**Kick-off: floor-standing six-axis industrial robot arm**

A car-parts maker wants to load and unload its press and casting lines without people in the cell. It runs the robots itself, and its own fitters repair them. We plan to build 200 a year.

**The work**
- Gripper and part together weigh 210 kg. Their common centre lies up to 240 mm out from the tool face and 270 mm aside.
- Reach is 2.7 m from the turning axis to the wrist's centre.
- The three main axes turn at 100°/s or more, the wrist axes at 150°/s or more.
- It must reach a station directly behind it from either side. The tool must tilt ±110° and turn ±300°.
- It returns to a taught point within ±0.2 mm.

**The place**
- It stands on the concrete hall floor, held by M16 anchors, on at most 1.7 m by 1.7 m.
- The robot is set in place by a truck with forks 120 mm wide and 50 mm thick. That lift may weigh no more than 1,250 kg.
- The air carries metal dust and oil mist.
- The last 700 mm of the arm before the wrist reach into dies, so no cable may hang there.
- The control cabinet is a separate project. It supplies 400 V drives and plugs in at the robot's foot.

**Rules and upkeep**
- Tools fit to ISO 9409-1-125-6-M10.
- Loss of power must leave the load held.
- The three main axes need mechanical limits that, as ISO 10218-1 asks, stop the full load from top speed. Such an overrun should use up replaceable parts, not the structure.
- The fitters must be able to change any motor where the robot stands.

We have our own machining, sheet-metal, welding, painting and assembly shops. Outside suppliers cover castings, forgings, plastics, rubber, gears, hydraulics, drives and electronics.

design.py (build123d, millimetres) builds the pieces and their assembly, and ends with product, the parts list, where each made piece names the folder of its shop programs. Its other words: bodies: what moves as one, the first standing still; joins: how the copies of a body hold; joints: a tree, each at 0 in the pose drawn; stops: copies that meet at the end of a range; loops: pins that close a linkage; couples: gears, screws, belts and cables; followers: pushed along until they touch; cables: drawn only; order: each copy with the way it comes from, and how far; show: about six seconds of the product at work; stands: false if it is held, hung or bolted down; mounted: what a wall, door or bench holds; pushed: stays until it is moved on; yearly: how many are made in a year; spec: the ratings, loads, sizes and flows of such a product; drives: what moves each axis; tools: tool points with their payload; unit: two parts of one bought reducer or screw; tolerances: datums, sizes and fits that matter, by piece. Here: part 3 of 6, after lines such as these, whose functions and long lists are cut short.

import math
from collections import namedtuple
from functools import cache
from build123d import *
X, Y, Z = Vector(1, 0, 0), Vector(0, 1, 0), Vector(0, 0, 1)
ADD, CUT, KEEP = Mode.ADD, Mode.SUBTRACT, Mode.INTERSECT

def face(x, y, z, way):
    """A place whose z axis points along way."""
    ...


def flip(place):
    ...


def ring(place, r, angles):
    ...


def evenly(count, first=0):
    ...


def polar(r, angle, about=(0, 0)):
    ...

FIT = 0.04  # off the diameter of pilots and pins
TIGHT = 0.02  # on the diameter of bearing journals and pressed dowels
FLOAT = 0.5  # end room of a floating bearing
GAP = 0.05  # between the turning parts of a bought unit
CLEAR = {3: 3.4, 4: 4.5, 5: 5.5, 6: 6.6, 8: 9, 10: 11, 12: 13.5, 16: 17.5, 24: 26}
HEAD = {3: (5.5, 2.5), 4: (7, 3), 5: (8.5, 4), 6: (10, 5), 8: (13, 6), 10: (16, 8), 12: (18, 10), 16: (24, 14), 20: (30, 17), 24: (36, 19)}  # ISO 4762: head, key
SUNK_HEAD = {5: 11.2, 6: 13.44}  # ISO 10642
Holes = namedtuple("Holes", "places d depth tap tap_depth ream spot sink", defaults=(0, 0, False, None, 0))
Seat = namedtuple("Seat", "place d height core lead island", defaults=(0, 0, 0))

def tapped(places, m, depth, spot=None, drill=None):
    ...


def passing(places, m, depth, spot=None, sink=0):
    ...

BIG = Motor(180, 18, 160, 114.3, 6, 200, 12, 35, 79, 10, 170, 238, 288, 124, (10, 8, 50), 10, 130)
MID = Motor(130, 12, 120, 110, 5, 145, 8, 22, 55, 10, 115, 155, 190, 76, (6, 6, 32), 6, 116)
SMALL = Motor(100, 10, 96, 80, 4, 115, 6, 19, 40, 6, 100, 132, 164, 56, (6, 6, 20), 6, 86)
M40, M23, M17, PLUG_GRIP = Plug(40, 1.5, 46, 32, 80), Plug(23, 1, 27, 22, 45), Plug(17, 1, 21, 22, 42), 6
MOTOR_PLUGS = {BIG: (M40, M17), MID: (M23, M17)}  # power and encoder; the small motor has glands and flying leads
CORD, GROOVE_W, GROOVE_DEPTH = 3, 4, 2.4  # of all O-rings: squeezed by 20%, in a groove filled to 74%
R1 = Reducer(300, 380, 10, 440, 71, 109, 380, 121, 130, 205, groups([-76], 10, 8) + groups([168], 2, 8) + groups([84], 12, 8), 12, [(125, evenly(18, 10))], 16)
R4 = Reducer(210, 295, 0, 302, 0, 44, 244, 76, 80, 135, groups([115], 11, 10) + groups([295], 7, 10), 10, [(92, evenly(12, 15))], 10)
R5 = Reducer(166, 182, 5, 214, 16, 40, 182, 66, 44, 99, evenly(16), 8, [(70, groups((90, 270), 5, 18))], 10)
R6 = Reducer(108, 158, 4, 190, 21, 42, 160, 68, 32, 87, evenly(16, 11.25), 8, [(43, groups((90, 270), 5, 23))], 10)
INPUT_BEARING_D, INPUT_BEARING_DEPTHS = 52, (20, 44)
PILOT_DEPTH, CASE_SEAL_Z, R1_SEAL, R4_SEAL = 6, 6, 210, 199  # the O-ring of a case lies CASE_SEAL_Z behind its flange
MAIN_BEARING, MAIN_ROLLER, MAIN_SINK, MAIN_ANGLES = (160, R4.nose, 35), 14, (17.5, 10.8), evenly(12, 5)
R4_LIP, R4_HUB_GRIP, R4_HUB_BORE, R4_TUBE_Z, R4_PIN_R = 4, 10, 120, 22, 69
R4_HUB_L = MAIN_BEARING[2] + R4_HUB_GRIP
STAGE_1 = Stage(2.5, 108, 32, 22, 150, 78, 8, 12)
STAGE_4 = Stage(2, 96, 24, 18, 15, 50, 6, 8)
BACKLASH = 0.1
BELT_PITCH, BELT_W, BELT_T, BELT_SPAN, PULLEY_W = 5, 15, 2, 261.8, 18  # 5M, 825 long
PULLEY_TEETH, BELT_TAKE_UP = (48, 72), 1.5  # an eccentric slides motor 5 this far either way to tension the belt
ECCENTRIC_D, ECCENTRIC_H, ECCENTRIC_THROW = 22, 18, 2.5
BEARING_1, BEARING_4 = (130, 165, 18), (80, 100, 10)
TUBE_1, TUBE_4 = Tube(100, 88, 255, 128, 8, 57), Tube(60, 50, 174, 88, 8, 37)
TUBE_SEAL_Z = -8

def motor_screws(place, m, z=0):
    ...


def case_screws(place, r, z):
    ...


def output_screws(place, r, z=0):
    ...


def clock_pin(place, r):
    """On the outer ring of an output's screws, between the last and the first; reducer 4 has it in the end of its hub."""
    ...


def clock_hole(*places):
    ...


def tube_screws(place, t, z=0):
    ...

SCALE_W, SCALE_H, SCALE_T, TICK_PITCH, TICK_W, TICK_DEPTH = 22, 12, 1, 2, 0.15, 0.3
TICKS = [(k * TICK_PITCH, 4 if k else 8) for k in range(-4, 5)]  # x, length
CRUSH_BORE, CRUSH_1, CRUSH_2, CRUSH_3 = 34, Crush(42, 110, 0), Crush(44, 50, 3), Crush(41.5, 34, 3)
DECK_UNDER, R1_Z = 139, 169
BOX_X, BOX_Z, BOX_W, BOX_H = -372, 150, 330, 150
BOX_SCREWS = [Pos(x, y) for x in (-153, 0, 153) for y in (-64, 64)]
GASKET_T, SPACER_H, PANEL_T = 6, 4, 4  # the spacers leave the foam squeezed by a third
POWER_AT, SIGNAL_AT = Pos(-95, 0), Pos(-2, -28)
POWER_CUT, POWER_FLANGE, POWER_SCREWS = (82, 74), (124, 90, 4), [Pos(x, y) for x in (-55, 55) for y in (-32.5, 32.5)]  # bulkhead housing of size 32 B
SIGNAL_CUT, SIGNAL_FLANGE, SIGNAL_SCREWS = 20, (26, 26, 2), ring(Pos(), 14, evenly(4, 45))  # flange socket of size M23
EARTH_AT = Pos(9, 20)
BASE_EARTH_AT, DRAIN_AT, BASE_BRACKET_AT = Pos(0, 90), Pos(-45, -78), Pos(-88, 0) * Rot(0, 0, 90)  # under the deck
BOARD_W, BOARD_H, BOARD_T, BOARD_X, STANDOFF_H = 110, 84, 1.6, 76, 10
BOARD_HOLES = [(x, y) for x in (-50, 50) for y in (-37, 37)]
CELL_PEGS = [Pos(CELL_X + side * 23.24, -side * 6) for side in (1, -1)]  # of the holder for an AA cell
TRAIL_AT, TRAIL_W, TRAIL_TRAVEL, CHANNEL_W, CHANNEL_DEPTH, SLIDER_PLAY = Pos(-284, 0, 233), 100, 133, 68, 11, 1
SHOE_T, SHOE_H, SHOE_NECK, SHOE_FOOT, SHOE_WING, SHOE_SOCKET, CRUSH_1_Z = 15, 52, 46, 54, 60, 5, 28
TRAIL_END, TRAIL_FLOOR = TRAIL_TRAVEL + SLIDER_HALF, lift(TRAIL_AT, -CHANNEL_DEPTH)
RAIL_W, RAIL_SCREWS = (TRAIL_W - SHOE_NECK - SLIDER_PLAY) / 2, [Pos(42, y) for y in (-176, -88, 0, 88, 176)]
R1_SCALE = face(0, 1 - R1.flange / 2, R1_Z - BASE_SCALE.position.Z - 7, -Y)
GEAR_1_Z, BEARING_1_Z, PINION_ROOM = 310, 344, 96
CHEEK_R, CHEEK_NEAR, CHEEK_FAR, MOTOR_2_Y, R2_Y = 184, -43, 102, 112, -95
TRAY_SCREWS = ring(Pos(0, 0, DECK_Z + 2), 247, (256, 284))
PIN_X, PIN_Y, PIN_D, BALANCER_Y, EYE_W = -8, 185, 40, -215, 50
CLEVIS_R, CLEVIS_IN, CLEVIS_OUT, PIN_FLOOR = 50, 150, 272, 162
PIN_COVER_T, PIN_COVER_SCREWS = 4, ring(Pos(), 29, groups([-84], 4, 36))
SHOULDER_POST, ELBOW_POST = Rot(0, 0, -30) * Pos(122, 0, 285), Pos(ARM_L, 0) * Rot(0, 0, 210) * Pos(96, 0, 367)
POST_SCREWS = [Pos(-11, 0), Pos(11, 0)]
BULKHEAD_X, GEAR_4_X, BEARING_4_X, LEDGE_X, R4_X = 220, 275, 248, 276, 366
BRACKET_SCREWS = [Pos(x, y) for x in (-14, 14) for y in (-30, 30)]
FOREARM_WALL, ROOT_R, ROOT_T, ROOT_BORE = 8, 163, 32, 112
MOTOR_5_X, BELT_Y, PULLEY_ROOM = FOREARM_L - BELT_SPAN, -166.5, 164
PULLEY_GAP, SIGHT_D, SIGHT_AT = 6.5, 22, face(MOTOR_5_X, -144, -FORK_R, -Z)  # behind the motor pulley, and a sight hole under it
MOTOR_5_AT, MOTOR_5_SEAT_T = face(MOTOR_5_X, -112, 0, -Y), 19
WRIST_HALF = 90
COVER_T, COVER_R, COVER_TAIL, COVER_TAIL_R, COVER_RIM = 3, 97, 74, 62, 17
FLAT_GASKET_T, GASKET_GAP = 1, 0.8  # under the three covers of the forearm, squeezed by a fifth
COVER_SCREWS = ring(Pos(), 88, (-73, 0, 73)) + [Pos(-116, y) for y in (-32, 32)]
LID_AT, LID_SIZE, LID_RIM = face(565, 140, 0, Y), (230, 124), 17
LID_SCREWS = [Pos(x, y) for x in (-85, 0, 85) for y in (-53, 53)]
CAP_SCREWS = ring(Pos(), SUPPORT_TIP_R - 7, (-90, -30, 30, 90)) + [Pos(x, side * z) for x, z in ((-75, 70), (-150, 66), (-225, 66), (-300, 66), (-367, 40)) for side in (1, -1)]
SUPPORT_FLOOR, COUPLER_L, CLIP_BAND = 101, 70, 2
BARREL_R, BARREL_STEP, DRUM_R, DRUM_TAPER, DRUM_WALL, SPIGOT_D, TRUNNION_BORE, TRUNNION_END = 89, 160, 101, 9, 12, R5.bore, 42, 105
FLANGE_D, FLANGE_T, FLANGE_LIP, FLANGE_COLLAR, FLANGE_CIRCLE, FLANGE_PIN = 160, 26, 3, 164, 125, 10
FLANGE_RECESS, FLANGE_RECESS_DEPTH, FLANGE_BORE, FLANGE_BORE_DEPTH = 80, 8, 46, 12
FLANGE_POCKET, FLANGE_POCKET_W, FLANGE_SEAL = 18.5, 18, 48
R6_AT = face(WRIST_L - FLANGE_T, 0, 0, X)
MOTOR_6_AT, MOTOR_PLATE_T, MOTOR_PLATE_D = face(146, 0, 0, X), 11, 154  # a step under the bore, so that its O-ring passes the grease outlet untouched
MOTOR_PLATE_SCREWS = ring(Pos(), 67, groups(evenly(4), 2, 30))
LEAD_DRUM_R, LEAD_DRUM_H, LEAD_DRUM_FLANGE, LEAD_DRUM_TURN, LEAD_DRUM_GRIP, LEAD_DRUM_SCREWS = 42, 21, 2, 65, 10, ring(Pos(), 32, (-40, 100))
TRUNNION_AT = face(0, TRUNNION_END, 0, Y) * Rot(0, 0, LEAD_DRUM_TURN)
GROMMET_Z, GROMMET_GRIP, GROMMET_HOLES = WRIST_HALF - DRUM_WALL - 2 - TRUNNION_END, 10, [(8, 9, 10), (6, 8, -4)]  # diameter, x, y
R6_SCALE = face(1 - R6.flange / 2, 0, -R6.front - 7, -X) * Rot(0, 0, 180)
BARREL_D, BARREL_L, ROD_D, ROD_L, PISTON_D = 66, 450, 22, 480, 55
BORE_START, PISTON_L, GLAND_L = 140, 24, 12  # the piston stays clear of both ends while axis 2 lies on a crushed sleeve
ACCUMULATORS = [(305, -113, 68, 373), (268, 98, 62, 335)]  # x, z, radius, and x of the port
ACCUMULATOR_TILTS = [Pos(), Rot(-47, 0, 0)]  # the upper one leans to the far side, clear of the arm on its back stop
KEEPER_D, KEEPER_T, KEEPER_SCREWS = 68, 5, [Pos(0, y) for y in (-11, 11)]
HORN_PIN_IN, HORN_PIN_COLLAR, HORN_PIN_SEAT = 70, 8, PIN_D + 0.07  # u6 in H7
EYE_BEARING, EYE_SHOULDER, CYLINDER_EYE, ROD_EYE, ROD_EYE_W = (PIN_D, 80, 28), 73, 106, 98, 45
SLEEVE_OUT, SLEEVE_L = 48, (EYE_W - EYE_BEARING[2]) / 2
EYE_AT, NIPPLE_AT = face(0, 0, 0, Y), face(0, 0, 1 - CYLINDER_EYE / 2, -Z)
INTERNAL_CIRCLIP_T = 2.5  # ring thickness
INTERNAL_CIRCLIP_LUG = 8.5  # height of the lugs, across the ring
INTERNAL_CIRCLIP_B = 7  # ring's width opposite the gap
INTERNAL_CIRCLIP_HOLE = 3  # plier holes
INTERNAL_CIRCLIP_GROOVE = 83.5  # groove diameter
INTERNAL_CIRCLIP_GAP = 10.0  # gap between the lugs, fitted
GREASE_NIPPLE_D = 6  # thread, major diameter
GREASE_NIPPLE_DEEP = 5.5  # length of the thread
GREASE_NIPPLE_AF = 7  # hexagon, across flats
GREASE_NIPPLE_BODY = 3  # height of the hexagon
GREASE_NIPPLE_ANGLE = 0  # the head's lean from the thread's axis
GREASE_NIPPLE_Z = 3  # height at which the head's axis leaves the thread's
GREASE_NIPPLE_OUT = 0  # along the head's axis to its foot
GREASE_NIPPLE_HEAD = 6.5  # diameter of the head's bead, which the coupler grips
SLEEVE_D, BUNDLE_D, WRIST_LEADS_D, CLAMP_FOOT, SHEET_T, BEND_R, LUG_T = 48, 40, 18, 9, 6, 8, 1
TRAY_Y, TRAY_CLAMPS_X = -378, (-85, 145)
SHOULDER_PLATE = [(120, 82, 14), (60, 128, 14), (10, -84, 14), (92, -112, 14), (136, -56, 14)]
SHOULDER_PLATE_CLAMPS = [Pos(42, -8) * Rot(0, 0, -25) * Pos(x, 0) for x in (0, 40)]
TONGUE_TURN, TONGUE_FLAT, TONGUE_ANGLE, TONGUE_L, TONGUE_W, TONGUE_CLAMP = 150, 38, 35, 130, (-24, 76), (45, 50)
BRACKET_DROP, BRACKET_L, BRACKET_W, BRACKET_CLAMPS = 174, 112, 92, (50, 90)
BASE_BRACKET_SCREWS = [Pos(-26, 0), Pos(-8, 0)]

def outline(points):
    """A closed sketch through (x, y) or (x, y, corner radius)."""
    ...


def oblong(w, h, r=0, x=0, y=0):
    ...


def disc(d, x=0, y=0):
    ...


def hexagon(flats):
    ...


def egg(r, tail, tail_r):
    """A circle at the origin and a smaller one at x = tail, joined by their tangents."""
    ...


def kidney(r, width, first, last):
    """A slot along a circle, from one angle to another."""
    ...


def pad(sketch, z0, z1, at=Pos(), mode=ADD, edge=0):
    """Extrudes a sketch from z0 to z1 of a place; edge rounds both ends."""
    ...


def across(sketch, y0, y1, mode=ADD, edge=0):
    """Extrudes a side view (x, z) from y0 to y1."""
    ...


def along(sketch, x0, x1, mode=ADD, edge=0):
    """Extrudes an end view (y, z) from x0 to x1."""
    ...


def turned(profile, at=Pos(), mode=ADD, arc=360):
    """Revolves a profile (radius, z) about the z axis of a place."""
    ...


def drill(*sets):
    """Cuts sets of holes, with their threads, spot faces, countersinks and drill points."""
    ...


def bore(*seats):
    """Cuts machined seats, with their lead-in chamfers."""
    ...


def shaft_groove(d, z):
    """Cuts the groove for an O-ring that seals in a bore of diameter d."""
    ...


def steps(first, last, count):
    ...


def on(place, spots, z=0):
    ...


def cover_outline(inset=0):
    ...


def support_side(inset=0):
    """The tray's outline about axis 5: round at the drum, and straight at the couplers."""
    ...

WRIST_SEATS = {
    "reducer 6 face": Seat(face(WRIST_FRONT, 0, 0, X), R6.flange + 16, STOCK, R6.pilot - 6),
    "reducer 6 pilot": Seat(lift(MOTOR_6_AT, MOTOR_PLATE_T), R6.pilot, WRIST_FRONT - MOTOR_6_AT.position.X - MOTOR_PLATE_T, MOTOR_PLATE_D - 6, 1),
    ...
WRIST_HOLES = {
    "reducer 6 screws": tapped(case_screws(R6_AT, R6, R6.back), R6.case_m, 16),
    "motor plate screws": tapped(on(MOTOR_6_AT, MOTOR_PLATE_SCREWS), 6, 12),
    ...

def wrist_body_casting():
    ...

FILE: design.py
def make_wrist_body():
    with BuildPart() as wrist:
        add(wrist_body_casting())
        bore(*WRIST_SEATS.values())
        rim = WRIST_SEATS["trunnion"].island / 2
        turned([(rim - 1, 0), (rim, -1), (rim, 0)], TRUNNION_AT, CUT)
        drill(*WRIST_HOLES.values())
    return wrist.part


def make_lead_drum():
    """The leads rise through its middle, and leave by its mouth round a nose"""
    mouth = [(20, 16, 10), (-60, 16), (-60, -60), (-5, -60), (-38, -8, 15), (20, -8, 10)]
    with BuildPart() as drum:
        pad(disc(2 * LEAD_DRUM_R), LEAD_DRUM_FLANGE, LEAD_DRUM_H)
        pad(outline(mouth), 0, LEAD_DRUM_H, mode=CUT)
        turned(ring_profile(TRUNNION_BORE, 2 * LEAD_DRUM_R + 12, 0, LEAD_DRUM_FLANGE))
        drill(passing(on(Pos(), LEAD_DRUM_SCREWS, LEAD_DRUM_GRIP), 5, LEAD_DRUM_GRIP, (10, LEAD_DRUM_H - LEAD_DRUM_GRIP)))
    return drum.part


# ---- Bought: gears of axes 1 and 4
# They run at up to 22 m/s, and are bought with their reducers as matched sets with ground flanks.
def gear_outline(module, teeth):
    """Involute teeth of 20 degrees, the first on the x axis."""
    pitch, pressure = module * teeth / 2, math.radians(20)
    base, root, tip = pitch * math.cos(pressure), pitch - 1.25 * module, pitch + module

    def half_tooth(r):
        a = math.acos(base / max(r, base))
        return math.degrees((math.pi * module / 2 - BACKLASH) / (2 * pitch) + math.tan(pressure) - pressure - math.tan(a) + a)

    radii, edges = steps(max(root, base), tip, 2), []
    for a in evenly(teeth):
        rising, falling = [polar(r, a - half_tooth(r)) for r in radii], [polar(r, a + half_tooth(r)) for r in reversed(radii)]
        feet = [polar(root, k) for k in (a - half_tooth(root), a + half_tooth(root), a + 360 / teeth - half_tooth(root))]
        edges += [Edge.make_three_point_arc(*rising), Edge.make_line(rising[2], falling[0]), Edge.make_three_point_arc(*falling), Edge.make_line(*feet[1:])]
        if root < base:
            edges += [Edge.make_line(feet[0], rising[0]), Edge.make_line(falling[2], feet[1])]
    return Face(Wire(edges))


def ring_profile(bore_d, d, z0, z1, edge=0.5):
    """A plain ring with its four edges chamfered."""
    a, b = bore_d / 2, d / 2
    return [(a, z0 + edge), (a + edge, z0), (b - edge, z0), (b, z0 + edge), (b, z1 - edge), (b - edge, z1), (a + edge, z1), (a, z1 - edge)]


def keyway_top(shaft, key):
    """DIN 6885: from the axis to the floor of the hub's keyway."""
    return shaft / 2 + {6: 2.8, 10: 3.3}[key[0]]


def key_depth(key):
    return {6: 3.5, 10: 5}[key[0]]


def key_place(shaft, key, end):
    return face(shaft / 2 - key_depth(key), 0, end - 3 - key[2] / 2, X)


def centre_gear_holes(stage):
    return passing(ring(Pos(0, 0, stage.width), stage.screw_r, evenly(6)), stage.screw_m, stage.width)


CENTRE_GEAR_1 = (STAGE_1, BEARING_1[0] + FIT, BEARING_1_Z - GEAR_1_Z - FLOAT)  # the bore slides over the bearing's journal
CENTRE_GEAR_4 = (STAGE_4, BEARING_4[0] + FIT, GEAR_4_X - BEARING_4_X - FLOAT)


def make_centre_gear(stage, bore_d, height):
    with BuildPart() as gear:
        pad(gear_outline(stage.module, stage.wheel), 0, stage.width)
        pad(disc(2 * stage.screw_r - HEAD[stage.screw_m][0] - 4), stage.width, height)
        bore(Seat(face(0, 0, height, -Z), bore_d, height, lead=0.5))
        drill(centre_gear_holes(stage))
    return gear.part


def pinion_sizes(stage, m):
    """Hub diameter, and where the teeth begin and end on the motor's shaft."""
    return stage.module * (stage.pinion - 5), m.shaft_l - stage.width - 3, m.shaft_l + 1


def make_pinion(stage, m):
    hub, start, end = pinion_sizes(stage, m)
    with BuildPart() as pinion:
        pad(gear_outline(stage.module, stage.pinion), start, end)
        pad(disc(hub), m.shoulder, start)
        bore(Seat(face(0, 0, end, -Z), m.shaft, end - m.shoulder, lead=0.5))
        pad(oblong(keyway_top(m.shaft, m.key), m.key[0], 0, keyway_top(m.shaft, m.key) / 2), 0, end, mode=CUT)
    return pinion.part


# ---- Turned pieces
def tube_profile(t):
    r = (t.d - FIT) / 2
    return [(t.bore / 2, -t.length + 1), (t.bore / 2 + 1, -t.length), (r - 1.5, -t.length), (r, -t.length + 4), (r, 0), (t.flange / 2, 0),
            (t.flange / 2, t.flange_t), (t.bore / 2 + 1, t.flange_t), (t.bore / 2, t.flange_t - 1)]


def tube_holes(t):
    return passing(tube_screws(Pos(), t, t.flange_t), 5, t.flange_t)


def make_cable_tube(t):
    """Guards the harness inside a hollow reducer, and carries the lip of its seal"""
    with BuildPart() as tube:
        turned(tube_profile(t))
        shaft_groove(t.d, TUBE_SEAL_Z)
        drill(tube_holes(t))
    return tube.part


HORN_PIN_SHOULDER, HORN_PIN_END = HORN_PIN_COLLAR + SLEEVE_L, HORN_PIN_COLLAR + EYE_W + FLOAT
HORN_PIN = [(0, -HORN_PIN_IN), (PIN_D / 2 - 1, -HORN_PIN_IN), (HORN_PIN_SEAT / 2, 3 - HORN_PIN_IN), (HORN_PIN_SEAT / 2, 0), (SLEEVE_OUT / 2, 0), (SLEEVE_OUT / 2, HORN_PIN_SHOULDER),
            ((PIN_D - FIT) / 2, HORN_PIN_SHOULDER), ((PIN_D - FIT) / 2, HORN_PIN_END - 1), (PIN_D / 2 - 1, HORN_PIN_END), (0, HORN_PIN_END)]
HORN_PIN_HOLES = tapped(on(Pos(0, 0, HORN_PIN_END), KEEPER_SCREWS), 8, 14)


def make_horn_pin():
    with BuildPart() as pin:
        turned(HORN_PIN)
        drill(HORN_PIN_HOLES)
    return pin.part


ARM_PIN_L = CLEVIS_OUT - PIN_FLOOR - 0.3
ARM_PIN = [(0, 0), (PIN_D / 2 - 1, 0), ((PIN_D - FIT) / 2, 2), ((PIN_D - FIT) / 2, ARM_PIN_L - 1), (PIN_D / 2 - 1, ARM_PIN_L), (0, ARM_PIN_L)]
ARM_PIN_HOLES = tapped([Pos(0, 0, ARM_PIN_L)], 10, 18)  # for a puller


def make_arm_pin():
    with BuildPart() as pin:
        turned(ARM_PIN)
        drill(ARM_PIN_HOLES)
    return pin.part


EYE_SLEEVE = ring_profile(PIN_D + 0.1, SLEEVE_OUT, 0, SLEEVE_L)


def make_eye_sleeve():
    """Keeps the inner ring of a balancer bearing in its place on the pin"""
    with BuildPart() as sleeve:
        turned(EYE_SLEEVE)
    return sleeve.part


MOTOR_PLATE = ring_profile(SMALL.pilot, MOTOR_PLATE_D - FIT, 0, MOTOR_PLATE_T)
MOTOR_PLATE_HOLES = [tapped(ring(Pos(0, 0, MOTOR_PLATE_T), SMALL.circle / 2, evenly(4, 45)), SMALL.screw, MOTOR_PLATE_T + 2),
                     passing(on(Pos(0, 0, MOTOR_PLATE_T), MOTOR_PLATE_SCREWS), 6, MOTOR_PLATE_T)]


def make_motor_plate():
    """Centres motor 6 in the bore of its reducer, and closes the grease room"""
    with BuildPart() as plate:
        turned(MOTOR_PLATE)
        shaft_groove(MOTOR_PLATE_D, MOTOR_PLATE_T / 2)
        drill(*MOTOR_PLATE_HOLES)
    return plate.part


FLANGE_BACK = [(R6.output / 2 + 0.5, -FLANGE_LIP), (R6.output / 2, 0.5 - FLANGE_LIP), (R6.output / 2, 0)]
FLANGE_RIM = [(FLANGE_D / 2 - 5, FLANGE_T), (FLANGE_D / 2, FLANGE_T - 4), (FLANGE_D / 2, FLANGE_LIP), (FLANGE_COLLAR / 2, FLANGE_LIP - 1)]
FLANGE_FRONT = [point for d, top, depth in ((FLANGE_RECESS, FLANGE_T, FLANGE_RECESS_DEPTH), (FLANGE_BORE, FLANGE_T - FLANGE_RECESS_DEPTH, FLANGE_BORE_DEPTH))
                for point in ((d / 2 + 1, top), (d / 2, top - 1), (d / 2, FLANGE_T - depth))]
FLANGE_POCKET_R, FLANGE_POCKET_ENDS = R6.rings[0][0], [(R6.rings[0][1][k], R6.rings[0][1][k + 4]) for k in (0, 5)]
GREASE_AT = face(-FLANGE_D / 2, 0, 8, -X)
FLANGE_HOLES = {
    "tool screws": tapped(ring(Pos(0, 0, FLANGE_T), FLANGE_CIRCLE / 2, evenly(6, 30)), 10, FLANGE_T + FLANGE_LIP + 3),
    "tool pin": Holes(ring(Pos(0, 0, FLANGE_T), FLANGE_CIRCLE / 2, [0]), FLANGE_PIN, 12, ream=True),
    "reducer screws": passing(output_screws(Pos(), R6, FLANGE_T - FLANGE_POCKET), R6.out_m, FLANGE_T - FLANGE_POCKET),
    "grease port": tapped([GREASE_AT], 8, 10, drill=FLANGE_D / 2 - 12),
    "grease way": Holes([face(-14, 0, 0, -Z)], 4, 6),
    "clock pin": clock_hole(flip(clock_pin(Pos(), R6))),
    "zero mark": Holes([face(-FLANGE_D / 2, 0, 17, -X)], 2, 1),
}


def make_tool_flange():
    with BuildPart() as flange:
        turned([(0, 0), *reversed(FLANGE_BACK), (FLANGE_COLLAR / 2, -FLANGE_LIP), *reversed(FLANGE_RIM), *FLANGE_FRONT, (0, FLANGE_T - FLANGE_BORE_DEPTH)])
        for ends in FLANGE_POCKET_ENDS:
            pad(kidney(FLANGE_POCKET_R, FLANGE_POCKET_W, *ends), FLANGE_T - FLANGE_POCKET, FLANGE_T, mode=CUT)
        drill(*FLANGE_HOLES.values())
    return flange.part


def crush_profile(c):
    """A cup with a hole for its screw; without a floor, a tube whose ends are pressed into the shoes."""
    inner, outer = CRUSH_BORE / 2, c.d / 2
    if not c.floor:
        return ring_profile(CRUSH_BORE, c.d + 3 * TIGHT, 0, c.length)
    return [(CLEAR[8] / 2, 0), (outer, 0), (outer, c.length - 2), (outer - 2, c.length), (inner, c.length), (inner, c.floor), (CLEAR[8] / 2, c.floor)]  # the bevel starts the first fold


def make_crush_sleeve(c):
    with BuildPart() as sleeve:
        turned(crush_profile(c))
    return sleeve.part


SHOE_SEAT = Seat(Pos(0, CRUSH_1_Z, SHOE_T - SHOE_SOCKET), CRUSH_1.d, SHOE_SOCKET, 0, 0.5)


def shoe_outline():
    """A foot under the rails, a neck between them, and above them a wing to each side, so that one shoe serves both ends."""
    foot, wing = CHANNEL_DEPTH - SLIDER_PLAY, CHANNEL_DEPTH + SHEET_T + 2 * SLIDER_PLAY
    half = [(SHOE_FOOT / 2, 0, 1), (SHOE_FOOT / 2, foot), (SHOE_NECK / 2, foot), (SHOE_NECK / 2, wing), (SHOE_WING, wing, 3), (SHOE_WING, SHOE_H, 3)]
    return outline(half + [(-x, *rest) for x, *rest in reversed(half)])


def make_stop_shoe():
    with BuildPart() as shoe:
        pad(shoe_outline(), 0, SHOE_T)
        bore(SHOE_SEAT)
    return shoe.part


# ---- Sheet pieces
def flat(sketch, t, holes=(), windows=(), drilled=()):
    """A blank with its cut holes (places, diameter) and windows, and the holes that are drilled afterwards."""
    with BuildPart() as sheet:
        pad(sketch, 0, t)
        for opening in [place * disc(d) for places, d in holes for place in places] + list(windows):
            pad(opening, 0, t, mode=CUT)
        drill(*drilled)
    return sheet.part


def sunk_holes(spots):
    return passing(on(Pos(0, 0, COVER_T), spots), 5, COVER_T, sink=SUNK_HEAD[5] - 1)


def make_belt_cover():
    return flat(cover_outline(), COVER_T, drilled=[sunk_holes(COVER_SCREWS)])


def lid_outline(inset=0):
    return oblong(LID_SIZE[0] - 2 - 2 * inset, LID_SIZE[1] - 2 - 2 * inset, 23 - inset)


def cap_outline(inset=0):
    return support_side(1 + inset)


def make_forearm_lid():
    return flat(lid_outline(), COVER_T, [(LID_SCREWS, CLEAR[5])])


def make_support_cap():
    return flat(cap_outline(), COVER_T, [(CAP_SCREWS, CLEAR[5])])


def make_gasket(shape, rim, screws):
    return flat(shape(), FLAT_GASKET_T, [(screws, CLEAR[5])], [shape(rim)])


RAIL_HOLES = passing(on(Pos(), RAIL_SCREWS, SHEET_T), 6, SHEET_T, sink=SUNK_HEAD[6])


def make_stop_rail():
    return flat(oblong(RAIL_W, 2 * TRAIL_END - 4, 3, (TRAIL_W - RAIL_W) / 2), SHEET_T, drilled=[RAIL_HOLES])


def make_zero_scale():
    with BuildPart() as scale_plate:
        pad(oblong(SCALE_W, SCALE_H, 1), 0, SCALE_T)
        for x, length in TICKS:
            pad(oblong(TICK_W, length, 0, x, (SCALE_H - length) / 2), SCALE_T - TICK_DEPTH, SCALE_T, mode=CUT)
    return scale_plate.part


def make_keeper_plate():
    return flat(disc(KEEPER_D), KEEPER_T, [(KEEPER_SCREWS, CLEAR[8])])


def make_pin_cover():
    return flat(disc(2 * CLEVIS_R - 6), PIN_COVER_T, [(PIN_COVER_SCREWS, CLEAR[6])])


def make_panel_gasket():
    return flat(oblong(BOX_W, BOX_H, 12), GASKET_T, [(BOX_SCREWS, 10)], [oblong(BOX_W - 44, BOX_H - 44, 10)])


PANEL_BOARD_HOLES = [Pos(BOARD_X + x, y) for x, y in BOARD_HOLES]
PANEL_THREADS = [tapped(on(POWER_AT, POWER_SCREWS, PANEL_T), 5, PANEL_T + 2), tapped(on(SIGNAL_AT, SIGNAL_SCREWS, PANEL_T), 3, PANEL_T + 2)]


def make_connector_panel():
    holes = [(BOX_SCREWS + [EARTH_AT], CLEAR[6]), (PANEL_BOARD_HOLES, CLEAR[3])]
    return flat(oblong(BOX_W, BOX_H, 12), PANEL_T, holes, [POWER_AT * oblong(*POWER_CUT, 3), SIGNAL_AT * disc(SIGNAL_CUT)], PANEL_THREADS)


def make_encoder_board():
    return flat(oblong(BOARD_W, BOARD_H), BOARD_T, [([Pos(x, y) for x, y in BOARD_HOLES], 3.2), (CELL_PEGS, 2.64)])


TRAY_HOLES = [Pos(p.position.X, p.position.Y) for p in TRAY_SCREWS]
TRAY_CLAMPS = [Pos(x, TRAY_Y) for x in TRAY_CLAMPS_X]


def make_harness_tray():
    near, far, (left, right) = TRAY_Y - 26, TRAY_Y + 26, TRAY_CLAMPS_X
    legs = [corner for p in (h.position for h in reversed(TRAY_HOLES))
            for corner in ((p.X + 18, far, 10), (p.X + 18, p.Y + 15, 10), (p.X - 18, p.Y + 15, 10), (p.X - 18, far, 10))]
    shape = outline([(left - 32, near, 12), (right + 32, near, 12), (right + 32, far, 12), *legs, (left - 32, far, 12)])
    return flat(shape, SHEET_T, [(TRAY_HOLES, CLEAR[8]), (TRAY_CLAMPS, CLEAR[6])])


def make_shoulder_plate():
    screws = on(SHOULDER_POST, POST_SCREWS, -SHOULDER_POST.position.Z)
    return flat(outline(SHOULDER_PLATE), SHEET_T, [(screws, CLEAR[8]), (SHOULDER_PLATE_CLAMPS, CLEAR[6])])


# A bent plate: a foot that ends at x = flat, a bend upward about y, and a leg whose holes are measured from the bend's end.
Bent = namedtuple("Bent", "foot screws flat sides angle leg clamps")
ELBOW_PLATE = Bent([(-19, TONGUE_W[1], 8), (-19, -12, 6), (0, TONGUE_W[0], 6)], [Rot(0, 0, -TONGUE_TURN) * p for p in POST_SCREWS],
                   TONGUE_FLAT, TONGUE_W, TONGUE_ANGLE, TONGUE_L, [Pos(*TONGUE_CLAMP)])
HOUSING_BRACKET = Bent([(106, 44, 6), (106, 26, 6), (-44, 26, 6), (-44, -26, 6), (106, -26, 6), (106, 44 - BRACKET_W, 6)],
                       [Rot(0, 0, 90) * p for p in BRACKET_SCREWS], BRACKET_DROP - BEND_R, (44 - BRACKET_W, 44), 90, BRACKET_L, [Pos(x, 0) for x in BRACKET_CLAMPS])
BASE_BRACKET = Bent([(-36, 15, 6), (-36, -15, 6)], BASE_BRACKET_SCREWS, BUNDLE_D / 2 + CLAMP_FOOT - BEND_R, (-15, 15), 90, 84, [Pos(69, 0) * Rot(0, 0, 90)])


def leg_place(b):
    """Where the leg begins, on the outer face of the bend."""
    return Pos(b.flat, 0, SHEET_T + BEND_R) * Rot(0, -b.angle, 0) * Pos(0, 0, -SHEET_T - BEND_R)


def make_bent_plate(b):
    low, high = b.sides
    with BuildPart() as plate:
        add(flat(outline([(b.flat, low), (b.flat, high), *b.foot]), SHEET_T, [(b.screws, CLEAR[8])]))
        section = face(b.flat, (low + high) / 2, SHEET_T / 2, X) * oblong(high - low, SHEET_T)
        revolve(section, Axis((b.flat, 0, SHEET_T + BEND_R), -Y), b.angle)
        add(leg_place(b) * flat(outline([(0, low), (b.leg, low, 10), (b.leg, high, 10), (0, high)]), SHEET_T, [(b.clamps, CLEAR[6])]))
    return plate.part


# ---- Bought: servo motors
def motor_section(m):
    """A square, stepped at the corners so that a driver reaches the flange's screws."""
    a, b = m.body / 2, round(m.circle / 2 * math.sqrt(0.5) - HEAD[m.screw][0] / 2 - 2)
    rib = a - m.body / 40
    quarter = [(a, b - m.body / 9, 1), (rib, b - m.body / 9), (rib, b, 1), (b, b, 1), (b, rib, 1), (b - m.body / 9, rib), (b - m.body / 9, a, 1)]
    half = quarter + [(-p[1], p[0], *p[2:]) for p in quarter]
    return outline(half + [(-p[0], -p[1], *p[2:]) for p in half])


def rotor_profile(m, gap=0):
    journal, drum, tail = m.shaft / 2 + 3 + gap, round(0.29 * m.body) + 10 * gap, m.shaft / 2 + gap
    front, back = -m.flange_t - 6 + gap, -m.stator + 10 - gap
    return [(0, 12 - m.length - gap), (tail, 12 - m.length - gap), (tail, back), (drum, back), (drum, front), (journal, front), (journal, m.shoulder)]

def motor_sockets(m):
    """Power and encoder sockets, on the side of the encoder's cap."""
    return [face(m.cap / 2 + 14, side * m.cap / 5, -(m.brake + m.length) / 2, X) for side in (1, -1)]


def ring_groove(bore_d, at=Pos()):
    r = (bore_d + CORD) / 2
    turned([(r - GROOVE_W / 2, -GROOVE_DEPTH), (r + GROOVE_W / 2, -GROOVE_DEPTH), (r + GROOVE_W / 2, 0), (r - GROOVE_W / 2, 0)], at, CUT)


@cache
def make_motor_stator(m):
    with BuildPart() as stator:
        pad(oblong(m.flange, m.flange, 12), -m.flange_t, 0)
        pad(disc(m.pilot - FIT), 0, m.pilot_h)
        pad(motor_section(m), -m.stator, -m.flange_t)
        turned(rotor_profile(m, GAP) + [(0, m.shoulder)], mode=CUT)
        ring_groove(m.seal)
        drill(passing(motor_screws(Pos(), m, m.flange_t), m.screw, m.flange_t))
    return stator.part


@cache
def make_motor_rotor(m):
    with BuildPart() as rotor:
        r = m.shaft / 2 - 0.01
        turned(rotor_profile(m) + [(r, m.shoulder), (r, m.shaft_l - 1), (r - 1, m.shaft_l), (0, m.shaft_l)], Rot(0, 0, 180))
        pad(oblong(m.key[0], m.key[2], m.key[0] / 2), 0, m.key[1], key_place(m.shaft, m.key, m.shaft_l), CUT)
        drill(shaft_thread(m))
    return rotor.part


def shaft_thread(m):
    return tapped([Pos(0, 0, m.shaft_l)], m.end_screw, 2 * m.end_screw + 6)


@cache
def make_motor_brake(m):
    with BuildPart() as brake:
        pad(motor_section(m), -m.brake, -m.stator)
        pad(disc(m.shaft + 2 * GAP), -m.brake, -m.stator, mode=CUT)
    return brake.part


@cache
def make_motor_encoder(m):
    with BuildPart() as encoder:
        pad(oblong(m.cap, m.cap, m.cap / 10), -m.length, -m.brake, edge=2)
        for socket, p in zip(motor_sockets(m), MOTOR_PLUGS.get(m, (M17, M17))):
            pad(disc(p.thread) if m in MOTOR_PLUGS else hexagon(p.thread), -16, 0, socket)
        turned(rotor_profile(m, GAP) + [(0, m.shoulder)], mode=CUT)
    return encoder.part


def plug_end(p):
    """Where the lead leaves a plug: toward the motor's flange."""
    return face(0, p.length, p.elbow, Y)


@cache
def make_plug(p):
    with BuildPart() as plug:
        pad(disc(p.d), -PLUG_GRIP, p.elbow + p.d / 2, edge=1)
        pad(disc(p.d - 3), -p.length, 0, plug_end(p))
        pad(disc(p.thread), -PLUG_GRIP, 0, mode=CUT)
    return plug.part


def carrier_profile(r, gap=0):
    a = (r.output - FIT) / 2 + gap
    return [(0, -r.length), (a, -r.length), (a, -r.back - gap), (a + 4, -r.back - gap), (a + 4, -r.front + gap), (a, -r.front + gap), (a, -0.5), (a - 0.5, 0), (0, 0)]


def case_holes(r):
    if r is R1:
        return tapped([flip(p) for p in case_screws(Pos(), r, r.back)], r.case_m, 27)
    if r is R4:
        return tapped(ring(Pos(), r.case_r, evenly(36, 5)), r.case_m, r.back)  # right through: the housing's screws come from behind, the bearing's from the front
    return passing(case_screws(Pos(), r, r.front), r.case_m, r.back - r.front)


def carrier_holes(r):
    """The carriers of axes 4 and 5 are bolted through from behind; the others are tapped."""
    if r not in (R4, R5):
        return [tapped(output_screws(Pos(), r), r.out_m, r.out_m + 13)]
    sunk = r.out_m + 1
    through = passing([flip(p) for p in output_screws(Pos(), r, sunk - r.length)], r.out_m, r.length, (HEAD[r.out_m][0] + 1.5, sunk))
    return [through] + [tapped(tube_screws(Pos(), TUBE_4, R4_TUBE_Z), 5, 10)] * (r is R4)


def make_reducer_case(r):
    with BuildPart() as case:
        nose, flange, pilot = r.nose / 2, r.flange / 2, (r.pilot - FIT) / 2
        if r is R4:  # a lip centres the outer ring of the main bearing
            front = [(flange, R4_LIP), (nose, R4_LIP), (nose, 0), (pilot, 0), (pilot, -1), (0, -1)]
        else:
            front = [(flange, -r.front, 1), (nose, -r.front), (nose, -r.setback, 1), (0, -r.setback)]
        turned([(0, -r.length), (pilot - 1, -r.length), (pilot, 1 - r.length), (pilot, -r.back), (flange, -r.back), *front])
        turned(carrier_profile(r, GAP), mode=CUT)
        if r is not R5:
            shaft_groove(r.pilot, -r.back - CASE_SEAL_Z)
        if r is R1:
            for notch in ring(Pos(), flange, evenly(18)):
                pad(oblong(10, 48, 2), 8 - r.back, -r.front - 10, notch, CUT)
            pad(oblong(40, SCALE_H + 1), 0, 2, R1_SCALE, CUT)
        if r is R6:
            pad(oblong(40, SCALE_H + 2), 0, 2, R6_SCALE, CUT)
            pad(oblong(12, 14, 2, -nose), -r.front, -r.setback - 2)  # the pointer for the flange's zero mark
        drill(case_holes(r))
    return case.part


def make_reducer_output(r, *seals, tube=None):
    with BuildPart() as output:
        turned(carrier_profile(r))
        if r is R4:
            turned(ring_profile(tube.d, MAIN_BEARING[0] - FIT, -1, R4_HUB_L))
            pad(disc(R4_HUB_BORE), R4_TUBE_Z, R4_HUB_L, mode=CUT)
            shaft_groove(MAIN_BEARING[0], R4_HUB_L - R4_HUB_GRIP / 2)
        pad(disc(r.bore + 2 * GAP), -r.length, -16 if tube else 0, mode=CUT)
        if tube:
            pad(disc(tube.d), -r.length, 0, mode=CUT)
        for seal in seals:
            ring_groove(seal)
        if r is R1:
            pad(disc(12), -r.length, 0, DRAIN_AT, CUT)  # oil way
        if r is R5:
            pad(disc(INPUT_BEARING_D + 2 * GAP), -INPUT_BEARING_DEPTHS[1] - GAP, -INPUT_BEARING_DEPTHS[0] + GAP, mode=CUT)
        drill(*carrier_holes(r), clock_hole(clock_pin(Pos(), r)))
    return output.part


GEAR_1_DEPTH, GEAR_4_DEPTH = GEAR_1_Z - R1_Z, R4_X - GEAR_4_X


def sleeve_holes(stage, depth):
    return tapped(ring(face(0, 0, -depth, -Z), stage.screw_r, evenly(6)), stage.screw_m, stage.flange_t)


def make_hollow_input(stage, depth, gear, bearing, tube):
    """The sun sleeve of a hollow reducer, with the flange for its centre gear."""
    with BuildPart() as sleeve:
        turned(ring_profile(tube.d + 4, bearing[0] + TIGHT, -depth - gear[2] - bearing[2], -17))
        turned(ring_profile(bearing[0] - 8, 2 * stage.screw_r + 20, -depth, stage.flange_t - depth))
        drill(sleeve_holes(stage, depth))
    return sleeve.part


MOTOR_2_DEPTH, MOTOR_6_DEPTH = MOTOR_2_Y - R2_Y, R6_AT.position.X - MOTOR_6_AT.position.X
SUN_END = {BIG: MOTOR_2_DEPTH - 40, SMALL: MOTOR_6_DEPTH - 23}


def make_input_gear(r, m):
    """The sun shaft of a solid reducer, in the coordinates of the motor that it sits on."""
    hub, stem, step, end = r.bore / 2 - 0.5, r.bore / 2 - 8, m.shaft_l + 9, SUN_END[m]
    with BuildPart() as gear:
        turned([(m.shaft / 2, m.shoulder), (hub, m.shoulder), (hub, step), (stem, step + 6), (stem, end), (CLEAR[m.end_screw] / 2, end),
                (CLEAR[m.end_screw] / 2, m.shaft_l + 1), (m.shaft / 2, m.shaft_l + 1)], Rot(0, 0, 180))
        pad(oblong(keyway_top(m.shaft, m.key), m.key[0], 0, keyway_top(m.shaft, m.key) / 2), 0, m.shaft_l, mode=CUT)
    return gear.part


# The belt stage is drawn in the coordinates of motor 5: both pulleys sit on shafts of its size, at the same height.
PULLEY_Z = MOTOR_5_AT.position.Y - BELT_Y
PULLEY_WEB, PULLEY_FLANGE = 2.5, 1.2


def make_belt_input():
    hub_end, inner_end = PULLEY_Z - PULLEY_W / 2 - 17, MOTOR_5_AT.position.Y + WRIST_HALF + 8
    with BuildPart() as shaft:
        r = MID.shaft / 2 - 0.01
        turned([(0, inner_end), (R5.bore / 2, inner_end), (R5.bore / 2, hub_end), (r, hub_end), (r, MID.shaft_l), (0, MID.shaft_l)], Rot(0, 0, 180))
        pad(disc(INPUT_BEARING_D), *INPUT_BEARING_DEPTHS, Pos(0, 0, MOTOR_5_AT.position.Y + WRIST_HALF))
        pad(oblong(SMALL.key[0], SMALL.key[2], SMALL.key[0] / 2), 0, SMALL.key[1], key_place(MID.shaft, SMALL.key, MID.shaft_l), CUT)
        drill(shaft_thread(MID))
    return shaft.part


def pulley_r(teeth):
    return teeth * BELT_PITCH / (2 * math.pi) - 0.57  # 5M: the tips lie 0.57 under the pitch line


def make_pulley(teeth, on_motor):
    """Each pulley has one flange, on the side that it comes from, and so slides into the belt; between them they guide both its edges."""
    r, low, high = pulley_r(teeth), PULLEY_Z - PULLEY_W / 2, PULLEY_Z + PULLEY_W / 2
    with BuildPart() as pulley:
        turned([(MID.shaft / 2, low - 16), (19, low - 16), (19, low), (r, low), (r, high), (9, high), (9, MID.shaft_l + PULLEY_WEB),
                (CLEAR[6] / 2, MID.shaft_l + PULLEY_WEB), (CLEAR[6] / 2, MID.shaft_l), (MID.shaft / 2, MID.shaft_l)], Rot(0, 0, 180))
        with BuildSketch(Plane.XY.offset(low)):
            with PolarLocations(r - 0.55, teeth):
                Circle(1.6)
        extrude(amount=PULLEY_W, mode=CUT)
        z = low if on_motor else high - PULLEY_FLANGE
        turned([(r - 5, z), (r + 3, z), (r + 3, z + PULLEY_FLANGE), (r - 5, z + PULLEY_FLANGE)])
        pad(oblong(keyway_top(MID.shaft, MID.key), MID.key[0], 0, keyway_top(MID.shaft, MID.key) / 2), 0, MID.shaft_l - 1, mode=CUT)
    return pulley.part


def make_belt():
    small, large = (pulley_r(teeth) for teeth in PULLEY_TEETH)
    with BuildPart() as belt:
        pad(egg(large + BELT_T, -BELT_SPAN, small + BELT_T), PULLEY_Z - BELT_W / 2, PULLEY_Z + BELT_W / 2)
        pad(egg(large, -BELT_SPAN, small), 0, 2 * PULLEY_Z, mode=CUT)
    return belt.part


def make_eccentric():
    with BuildPart() as eccentric:
        pad(disc(ECCENTRIC_D, 0, ECCENTRIC_THROW), 0, ECCENTRIC_H - 6)
        pad(hexagon(13), 0, ECCENTRIC_H)
        pad(disc(6.2), 0, ECCENTRIC_H, mode=CUT)
    return eccentric.part


# ---- Bought: hydropneumatic balancer
VALVE_BLOCK_X = 398
GAUGE_AT = face(VALVE_BLOCK_X, -28, -95, -Y)
ACCUMULATOR_PORTS = Holes([tilt * face(port_x, 0, z, -X) for (_, z, _, port_x), tilt in zip(ACCUMULATORS, ACCUMULATOR_TILTS)], 20.5, 20, 22, 17)  # M22 x 1.5
GAUGE_PORT = Holes([GAUGE_AT], 12.5, 16, 14, 13)  # M14 x 1.5
NIPPLE_PORT = tapped([NIPPLE_AT], 6, 8, (10, 2), drill=14)  # leads to the groove round the bearing


def eye_seat(width):
    """Cuts the seat of a bearing, the groove for its circlip, and the lip that shields it."""
    r, half, groove, slot, lip = EYE_BEARING[1] / 2, EYE_BEARING[2] / 2, INTERNAL_CIRCLIP_GROOVE / 2, INTERNAL_CIRCLIP_T + 0.15, SLEEVE_OUT / 2 + 1
    turned([(0, -width / 2), (lip, -width / 2), (lip, -half - 2), (EYE_SHOULDER / 2, -half - 2), (EYE_SHOULDER / 2, -half), (r, -half), (r, half), (groove, half),
            (groove, half + slot), (r, half + slot), (r, width / 2 - 1), (r + 1, width / 2), (0, width / 2)], EYE_AT, CUT)


def make_balancer_cylinder():
    with BuildPart() as cylinder:
        across(disc(CYLINDER_EYE), 1 - EYE_W / 2, EYE_W / 2 - 1, edge=6)
        turned([(0, 44), (22, 44), (BARREL_D / 2, 66, 10), (BARREL_D / 2, BARREL_L), (0, BARREL_L)], face(0, 0, 0, X) * Rot(0, 0, 45))
        for (_, z, _, port_x), tilt, half in zip(ACCUMULATORS, ACCUMULATOR_TILTS, (28, 20)):
            pad(oblong(2 * half, abs(z) + 2 * half, 19, 0, z / 2), 0, 50, tilt * face(port_x, 0, 0, X), edge=4)
        along(disc(BARREL_D + 6), 325, VALVE_BLOCK_X + 28, edge=2)
        pad(hexagon(19), -4, 22, face(VALVE_BLOCK_X + 25, 0, -118, X))  # filling valve
        pad(hexagon(12), -4, 16, face(100, 0, -BARREL_D / 2, -Z))  # breather
        along(disc(PISTON_D + 2 * GAP), BORE_START, BARREL_L - GLAND_L, CUT)
        along(disc(ROD_D + 2 * GAP), BORE_START, BARREL_L, CUT)
        eye_seat(EYE_W - 2)
        drill(ACCUMULATOR_PORTS, GAUGE_PORT, NIPPLE_PORT)
    return cylinder.part


def make_accumulator(x, _, r, port_x):
    """A nitrogen diaphragm accumulator; z = 0 is the face of the valve block that it is screwed into."""
    with BuildPart() as accumulator:
        neck = port_x - x
        turned([(0, -r - 12), (11, -r - 12), (11, 4 - r), (r, 4 - r, r - 13), (r, r - 6, r - 20), (18, r - 6), (18, neck), (11, neck), (11, neck + 14), (0, neck + 14)],
               face(0, 0, neck, -Z))
    return accumulator.part


def make_gauge():
    with BuildPart() as gauge:
        turned([(0, -10), (7, -10), (7, 0), (10, 0), (10, 14), (31.5, 14), (31.5, 40, 2), (28, 40), (28, 37), (0, 37)])
        pad(outline([(-6, -1.5), (24, 0), (-6, 1.5)]), 37, 38, Rot(0, 0, 70))
        for tick in ring(Pos(), 23, steps(-45, 225, 10)):
            pad(oblong(6, 1), 36.6, 37, tick, CUT)
    return gauge.part


def make_balancer_rod():
    """x = 0 is the eye on the arm."""
    with BuildPart() as rod:
        across(disc(ROD_EYE), -ROD_EYE_W / 2, ROD_EYE_W / 2, edge=4)
        along(disc(ROD_D), -ROD_L, -30)
        along(disc(PISTON_D), -ROD_L, PISTON_L - ROD_L)
        eye_seat(ROD_EYE_W)
    return rod.part


def make_bellows():
    folds = [(min(16 + 0.19 * (s - 45), 41) - 3 * (k % 2), -s) for k, s in enumerate(range(50, 211, 5))]
    with BuildPart() as bellows:
        turned([(ROD_D / 2, -52), (17, -52), *folds[2:], (BARREL_D / 2 + 2, -210), (BARREL_D / 2 + 2, -170), (ROD_D / 2, -80)], face(0, 0, 0, X))
    return bellows.part


# ---- Bought: standard parts
@cache
def make_screw(m, length):
    """ISO 4762."""
    head, key = HEAD[m]
    with BuildPart() as screw:
        turned([(0, -length), (m / 2 - 0.5, -length), (m / 2, 0.5 - length), (m / 2, 0), (head / 2, 0), (head / 2, 0.9 * m), (head / 2 - 0.1 * m, m), (0, m)])
        pad(hexagon(key), 0.45 * m, m, mode=CUT)
    return screw.part


@cache
def make_sunk_screw(m, length):
    """ISO 10642."""
    with BuildPart() as screw:
        turned([(0, -length), (m / 2, -length), (m / 2, (m - SUNK_HEAD[m]) / 2), (SUNK_HEAD[m] / 2, 0), (0, 0)])
        pad(hexagon(m - 2), -0.44 * m, 0, mode=CUT)
    return screw.part


def make_set_screw(m, length):
    with BuildPart() as screw:
        pad(disc(m), -length, 0)
        pad(hexagon(m / 2), -length / 2, 0, mode=CUT)
    return screw.part


@cache
def make_nut(m, flats, height):
    with BuildPart() as nut:
        pad(hexagon(flats), 0, height)
        turned(ring_profile(m, 1.2 * flats, 0, height, 0.1 * flats)[2:6] + [(m / 2, height), (m / 2, 0)], mode=KEEP)
    return nut.part


@cache
def make_ring(bore_d, d, height):
    with BuildPart() as plain:
        turned(ring_profile(bore_d, d, 0, height, 0.3))
    return plain.part


def ball_row(b, gap=0):
    """The room that a bearing's balls run in."""
    return Pos(0, 0, b[2] / 2) * Solid.make_torus((b[0] + b[1]) / 4, (b[1] - b[0]) / 8 + gap)


def make_inner_ring(b):
    with BuildPart() as inner:
        turned(ring_profile(b[0], 0.7 * b[0] + 0.3 * b[1], 0, b[2], 0.3))
        add(ball_row(b))
    return inner.part


def make_outer_ring(b):
    with BuildPart() as outer:
        turned(ring_profile(0.3 * b[0] + 0.7 * b[1], b[1], 0, b[2], 0.3))
        add(ball_row(b, 0.02), mode=CUT)
    return outer.part


def roller_ring(edge, side, ridge):
    """The section of a ring of the main bearing: from its plain edge to the V of the rollers' track, inside (side -1) or outside (1) their circle."""
    pitch, h, width = sum(MAIN_BEARING[:2]) / 4, MAIN_ROLLER * math.sqrt(0.5), MAIN_BEARING[2]
    land, middle = pitch + side / 4, width / 2
    return [(land, 0), (edge - 2 * side, 0), (edge, 2), (edge, width - 2), (edge - 2 * side, width), (land, width), (land, middle + h), (pitch + h + ridge, middle), (land, middle - h)]


MAIN_BEARING_SCREWS = passing(ring(Pos(0, 0, MAIN_BEARING[2] - MAIN_SINK[1]), R4.case_r, MAIN_ANGLES), R4.case_m, MAIN_BEARING[2], MAIN_SINK)


def make_main_outer_ring():
    with BuildPart() as outer:
        turned(roller_ring(MAIN_BEARING[1] / 2, 1, GAP))
        drill(MAIN_BEARING_SCREWS)
    return outer.part


def make_main_inner_ring():
    with BuildPart() as inner:
        turned(roller_ring(MAIN_BEARING[0] / 2, -1, 0))
        drill(passing(output_screws(Pos(), R4, MAIN_BEARING[2]), R4.out_m, MAIN_BEARING[2]))
    return inner.part


def barrel_rows(gap=0):
    """The room that the two rows of a spherical roller bearing run in."""
    return Solid.make_sphere(EYE_BEARING[1] / 2 - 4 + gap) & pad(disc(EYE_BEARING[1]), -10 - 40 * gap, 10 + 40 * gap, mode=Mode.PRIVATE)


def make_eye_inner_ring():
    bore_d, _, width = EYE_BEARING
    with BuildPart() as inner:
        turned(ring_profile(bore_d, SLEEVE_OUT + 2, -width / 2, width / 2))
        add(barrel_rows())
        pad(disc(bore_d), -width, width, mode=CUT)
    return inner.part


def make_eye_outer_ring():
    """With the seals on both its sides."""
    _, d, width = EYE_BEARING
    with BuildPart() as outer:
        turned(ring_profile(SLEEVE_OUT + 3, d, -width / 2, width / 2))
        add(barrel_rows(0.02), mode=CUT)
        for side in (Pos(), flip(Pos())):
            pad(disc(EYE_SHOULDER), width / 2 - 1, width, side, CUT)
    return outer.part


def make_internal_circlip_ring():
    outer = INTERNAL_CIRCLIP_GROOVE / 2  # it presses on the groove's floor
    reach, across = outer - INTERNAL_CIRCLIP_LUG + INTERNAL_CIRCLIP_HOLE, INTERNAL_CIRCLIP_GAP / 2 + INTERNAL_CIRCLIP_HOLE  # a plier hole from the middle of the ring, and of the gap
    turn = math.asin(across / reach)
    with BuildPart() as ring:
        with BuildSketch() as flat:
            Circle(outer + INTERNAL_CIRCLIP_B)
            with Locations((0, -0.2 * INTERNAL_CIRCLIP_B)):
                Circle(outer - 0.8 * INTERNAL_CIRCLIP_B, mode=Mode.SUBTRACT)  # off centre: the ring thins towards its lugs
            with Locations(Location((0, 0, 0), (0, 0, math.degrees(turn)))):
                with Locations((-INTERNAL_CIRCLIP_GAP / 4, -outer)):
                    Rectangle(2 * INTERNAL_CIRCLIP_HOLE + INTERNAL_CIRCLIP_GAP / 2, 2 * INTERNAL_CIRCLIP_LUG)
            mirror(about=Plane.YZ)
            Circle(outer, mode=Mode.INTERSECT)
            Rectangle(INTERNAL_CIRCLIP_GAP, 2 * outer, align=(Align.CENTER, Align.MAX), mode=Mode.SUBTRACT)
            fillet(flat.vertices(), 0.2 * INTERNAL_CIRCLIP_B)
            with Locations(*[(side * across, -reach * math.cos(turn)) for side in (-1, 1)]):
                Circle(INTERNAL_CIRCLIP_HOLE / 2, mode=Mode.SUBTRACT)  # for the pliers
        extrude(amount=INTERNAL_CIRCLIP_T)
    return ring.part


def make_grease_nipple_nipple():
    lean = math.radians(GREASE_NIPPLE_ANGLE)
    along = (math.sin(lean), 0, math.cos(lean))
    with BuildPart() as nipple:
        Cylinder(GREASE_NIPPLE_D / 2, GREASE_NIPPLE_DEEP, align=(Align.CENTER, Align.CENTER, Align.MAX))
        chamfer(nipple.edges().group_by(Axis.Z)[0], 0.6)
        with BuildSketch():
            RegularPolygon(GREASE_NIPPLE_AF / 2, 6, major_radius=False, rotation=30)  # a flat faces +x
        extrude(amount=GREASE_NIPPLE_BODY)
        with BuildSketch(Plane(origin=(0, 0, GREASE_NIPPLE_Z), x_dir=(along[2], 0, -along[0]), z_dir=(0, -1, 0))):  # half the head
            f = GREASE_NIPPLE_OUT
            Polygon((0, 0), (3, 0), (3, f), (2.45, f + 1.4), (2.45, f + 2.8), (GREASE_NIPPLE_HEAD / 2, f + 3.8), (GREASE_NIPPLE_HEAD / 2, f + 4.9), (1.6, f + 7.5), (0, f + 7.5), align=None)
        revolve(axis=Axis((0, 0, GREASE_NIPPLE_Z), along))
        with Locations(Plane(origin=(0, 0, GREASE_NIPPLE_Z), x_dir=(along[2], 0, -along[0]), z_dir=along).offset(GREASE_NIPPLE_OUT + 7.5)):
            Cylinder(1, 1, mode=Mode.SUBTRACT)
            with Locations((0, 0, -0.9)):
                Sphere(0.9)  # the ball that closes it
        with Locations((0, 0, -GREASE_NIPPLE_DEEP)):
            Cylinder(1.25, GREASE_NIPPLE_DEEP + GREASE_NIPPLE_Z, align=(Align.CENTER, Align.CENTER, Align.MIN), mode=Mode.SUBTRACT)
    return nipple.part


@cache
def make_pin(d, length):
    with BuildPart() as pin:
        turned([(0, 0), (d / 2 - 0.8, 0), (d / 2, 1.5), (d / 2, length - 1.5), (d / 2 - 0.8, length), (0, length)])
    return pin.part


def make_diamond_pin(d, shank, head):
    """A dowel whose head is relieved along x: it only stops the turn about the round dowel."""
    with BuildPart() as pin:
        add(make_pin(d, shank + head))
        add(make_pin(d + TIGHT, shank + 0.5))
        turned([(0.35 * d, 0), (d, 0), (d, 2), (0.35 * d, 2)], Pos(0, 0, shank - 1), CUT)  # undercut between shank and head
        for side in (0, 180):
            pad(outline([(d / 8, -0.55 * d), (d, -0.55 * d), (d, 0.55 * d), (d / 8, 0.55 * d), (0.4 * d, 0)]), shank, shank + head, Rot(0, 0, side), CUT)
    return pin.part


@cache
def make_spring_pin(d, length):
    """ISO 8752, as it sits in its holes."""
    with BuildPart() as pin:
        add(make_pin(d + 2 * TIGHT, length))
        pad(disc(d - 3), 0, length, mode=CUT)
        pad(oblong(d, 1, 0, d / 2), 0, length, mode=CUT)
    return pin.part


@cache
def make_key(key):
    with BuildPart() as parallel_key:
        pad(oblong(key[0], key[2], key[0] / 2), 0, key[1])
    return parallel_key.part


@cache
def make_o_ring(bore_d):
    with BuildPart() as o_ring:
        Torus((bore_d + CORD) / 2, CORD / 2)
    return o_ring.part


def make_lip_seal(size):
    a, b, w = (size[0] - FIT) / 2 - 0.3, size[1] / 2 + 0.15, size[2]  # the lip and the rubber case press
    with BuildPart() as seal:
        turned([(a + 1.5, 0), (b, 0), (b, w), (b - 2, w), (b - 2, 2), (a + 3.5, 2), (a + 3, w - 1), (a, w - 2), (a, w - 3)])
    return seal.part


@cache
def make_oil_plug():
    """DIN 908 M16 x 1.5."""
    with BuildPart() as plug:
        turned([(0, -12), (8, -12), (8, 0), (10.5, 0), (10.5, 3), (0, 3)])
        pad(hexagon(8), -4, 3, mode=CUT)
    return plug.part


def make_sight_plug():
    r = SIGHT_D / 2 + 0.15  # the rubber presses
    with BuildPart() as stopper:
        turned([(0, -FOREARM_WALL), (r - 1, -FOREARM_WALL), (r, 2 - FOREARM_WALL), (r, 0), (r + 3, 0), (r + 3, 1.5), (0, 1.5)])
    return stopper.part


def make_drain_hose():
    """Stowed in the base, and drawn out past the connector panel to drain axis 1"""
    corners = [(0, 0, 10), (0, 0, 85), (0, -160, 85), (-190, -160, 85)]
    with BuildPart() as hose:
        with BuildLine():
            FilletPolyline(*corners, radius=50)
        with BuildSketch(Plane(corners[0])):
            Circle(8)
        sweep()
        pad(disc(16), -12, 0)
        pad(hexagon(22), 0, 10)
        pad(hexagon(19), 0, 16, face(*corners[-1], -X))
    return hose.part


CLAMP_THREAD = Holes([face(0, 0, 0, -Z)], 5, 7, 6, 7)


@cache
def make_harness_clamp(d):
    with BuildPart() as clamp:
        along(disc(d + 6, 0, d / 2 + CLAMP_FOOT), -6, 6)
        pad(oblong(14, 16, 2), 0, CLAMP_FOOT + 2)
        pad(oblong(12, 7), d + CLAMP_FOOT + 1, d + CLAMP_FOOT + 13)
        across(disc(7, 0, d + CLAMP_FOOT + 8), -8, 8)
        along(disc(d, 0, d / 2 + CLAMP_FOOT), -8, 8, CUT)
        pad(disc(CLAMP_THREAD.tap), 0, CLAMP_THREAD.depth, mode=CUT)
    return clamp.part


def clip_eye(d):
    """The middle of a P-clip's loop, seen from its screw; z runs along what it holds."""
    return face(0, d / 2 + CLIP_BAND + 5, d / 2 + CLIP_BAND, X)


@cache
def make_clip(d):
    with BuildPart() as clip:
        reach = clip_eye(d).position.Y
        pad(disc(d + 2 * CLIP_BAND - 0.2), -6, 6, clip_eye(d))
        pad(oblong(12, reach + 6, 0, 0, reach / 2 - 3), 0, CLIP_BAND - 0.4)
        pad(disc(d), -6, 6, clip_eye(d), CUT)
        pad(disc(CLEAR[5]), 0, CLIP_BAND, mode=CUT)
    return clip.part


def make_lead_grommet():
    """Grips the two leads of motor 6, seals round them, and lines the trunnion up to a round edge."""
    r = TRUNNION_BORE / 2 + 0.15  # the rubber presses
    with BuildPart() as grommet:
        turned([(0, GROMMET_Z), (r, GROMMET_Z), (r, -1), (r - 3, -1, 2), (r - 3, GROMMET_Z + GROMMET_GRIP), (0, GROMMET_Z + GROMMET_GRIP)])
        for hole in GROMMET_HOLES:
            pad(disc(*hole), GROMMET_Z, 0, mode=CUT)
    return grommet.part
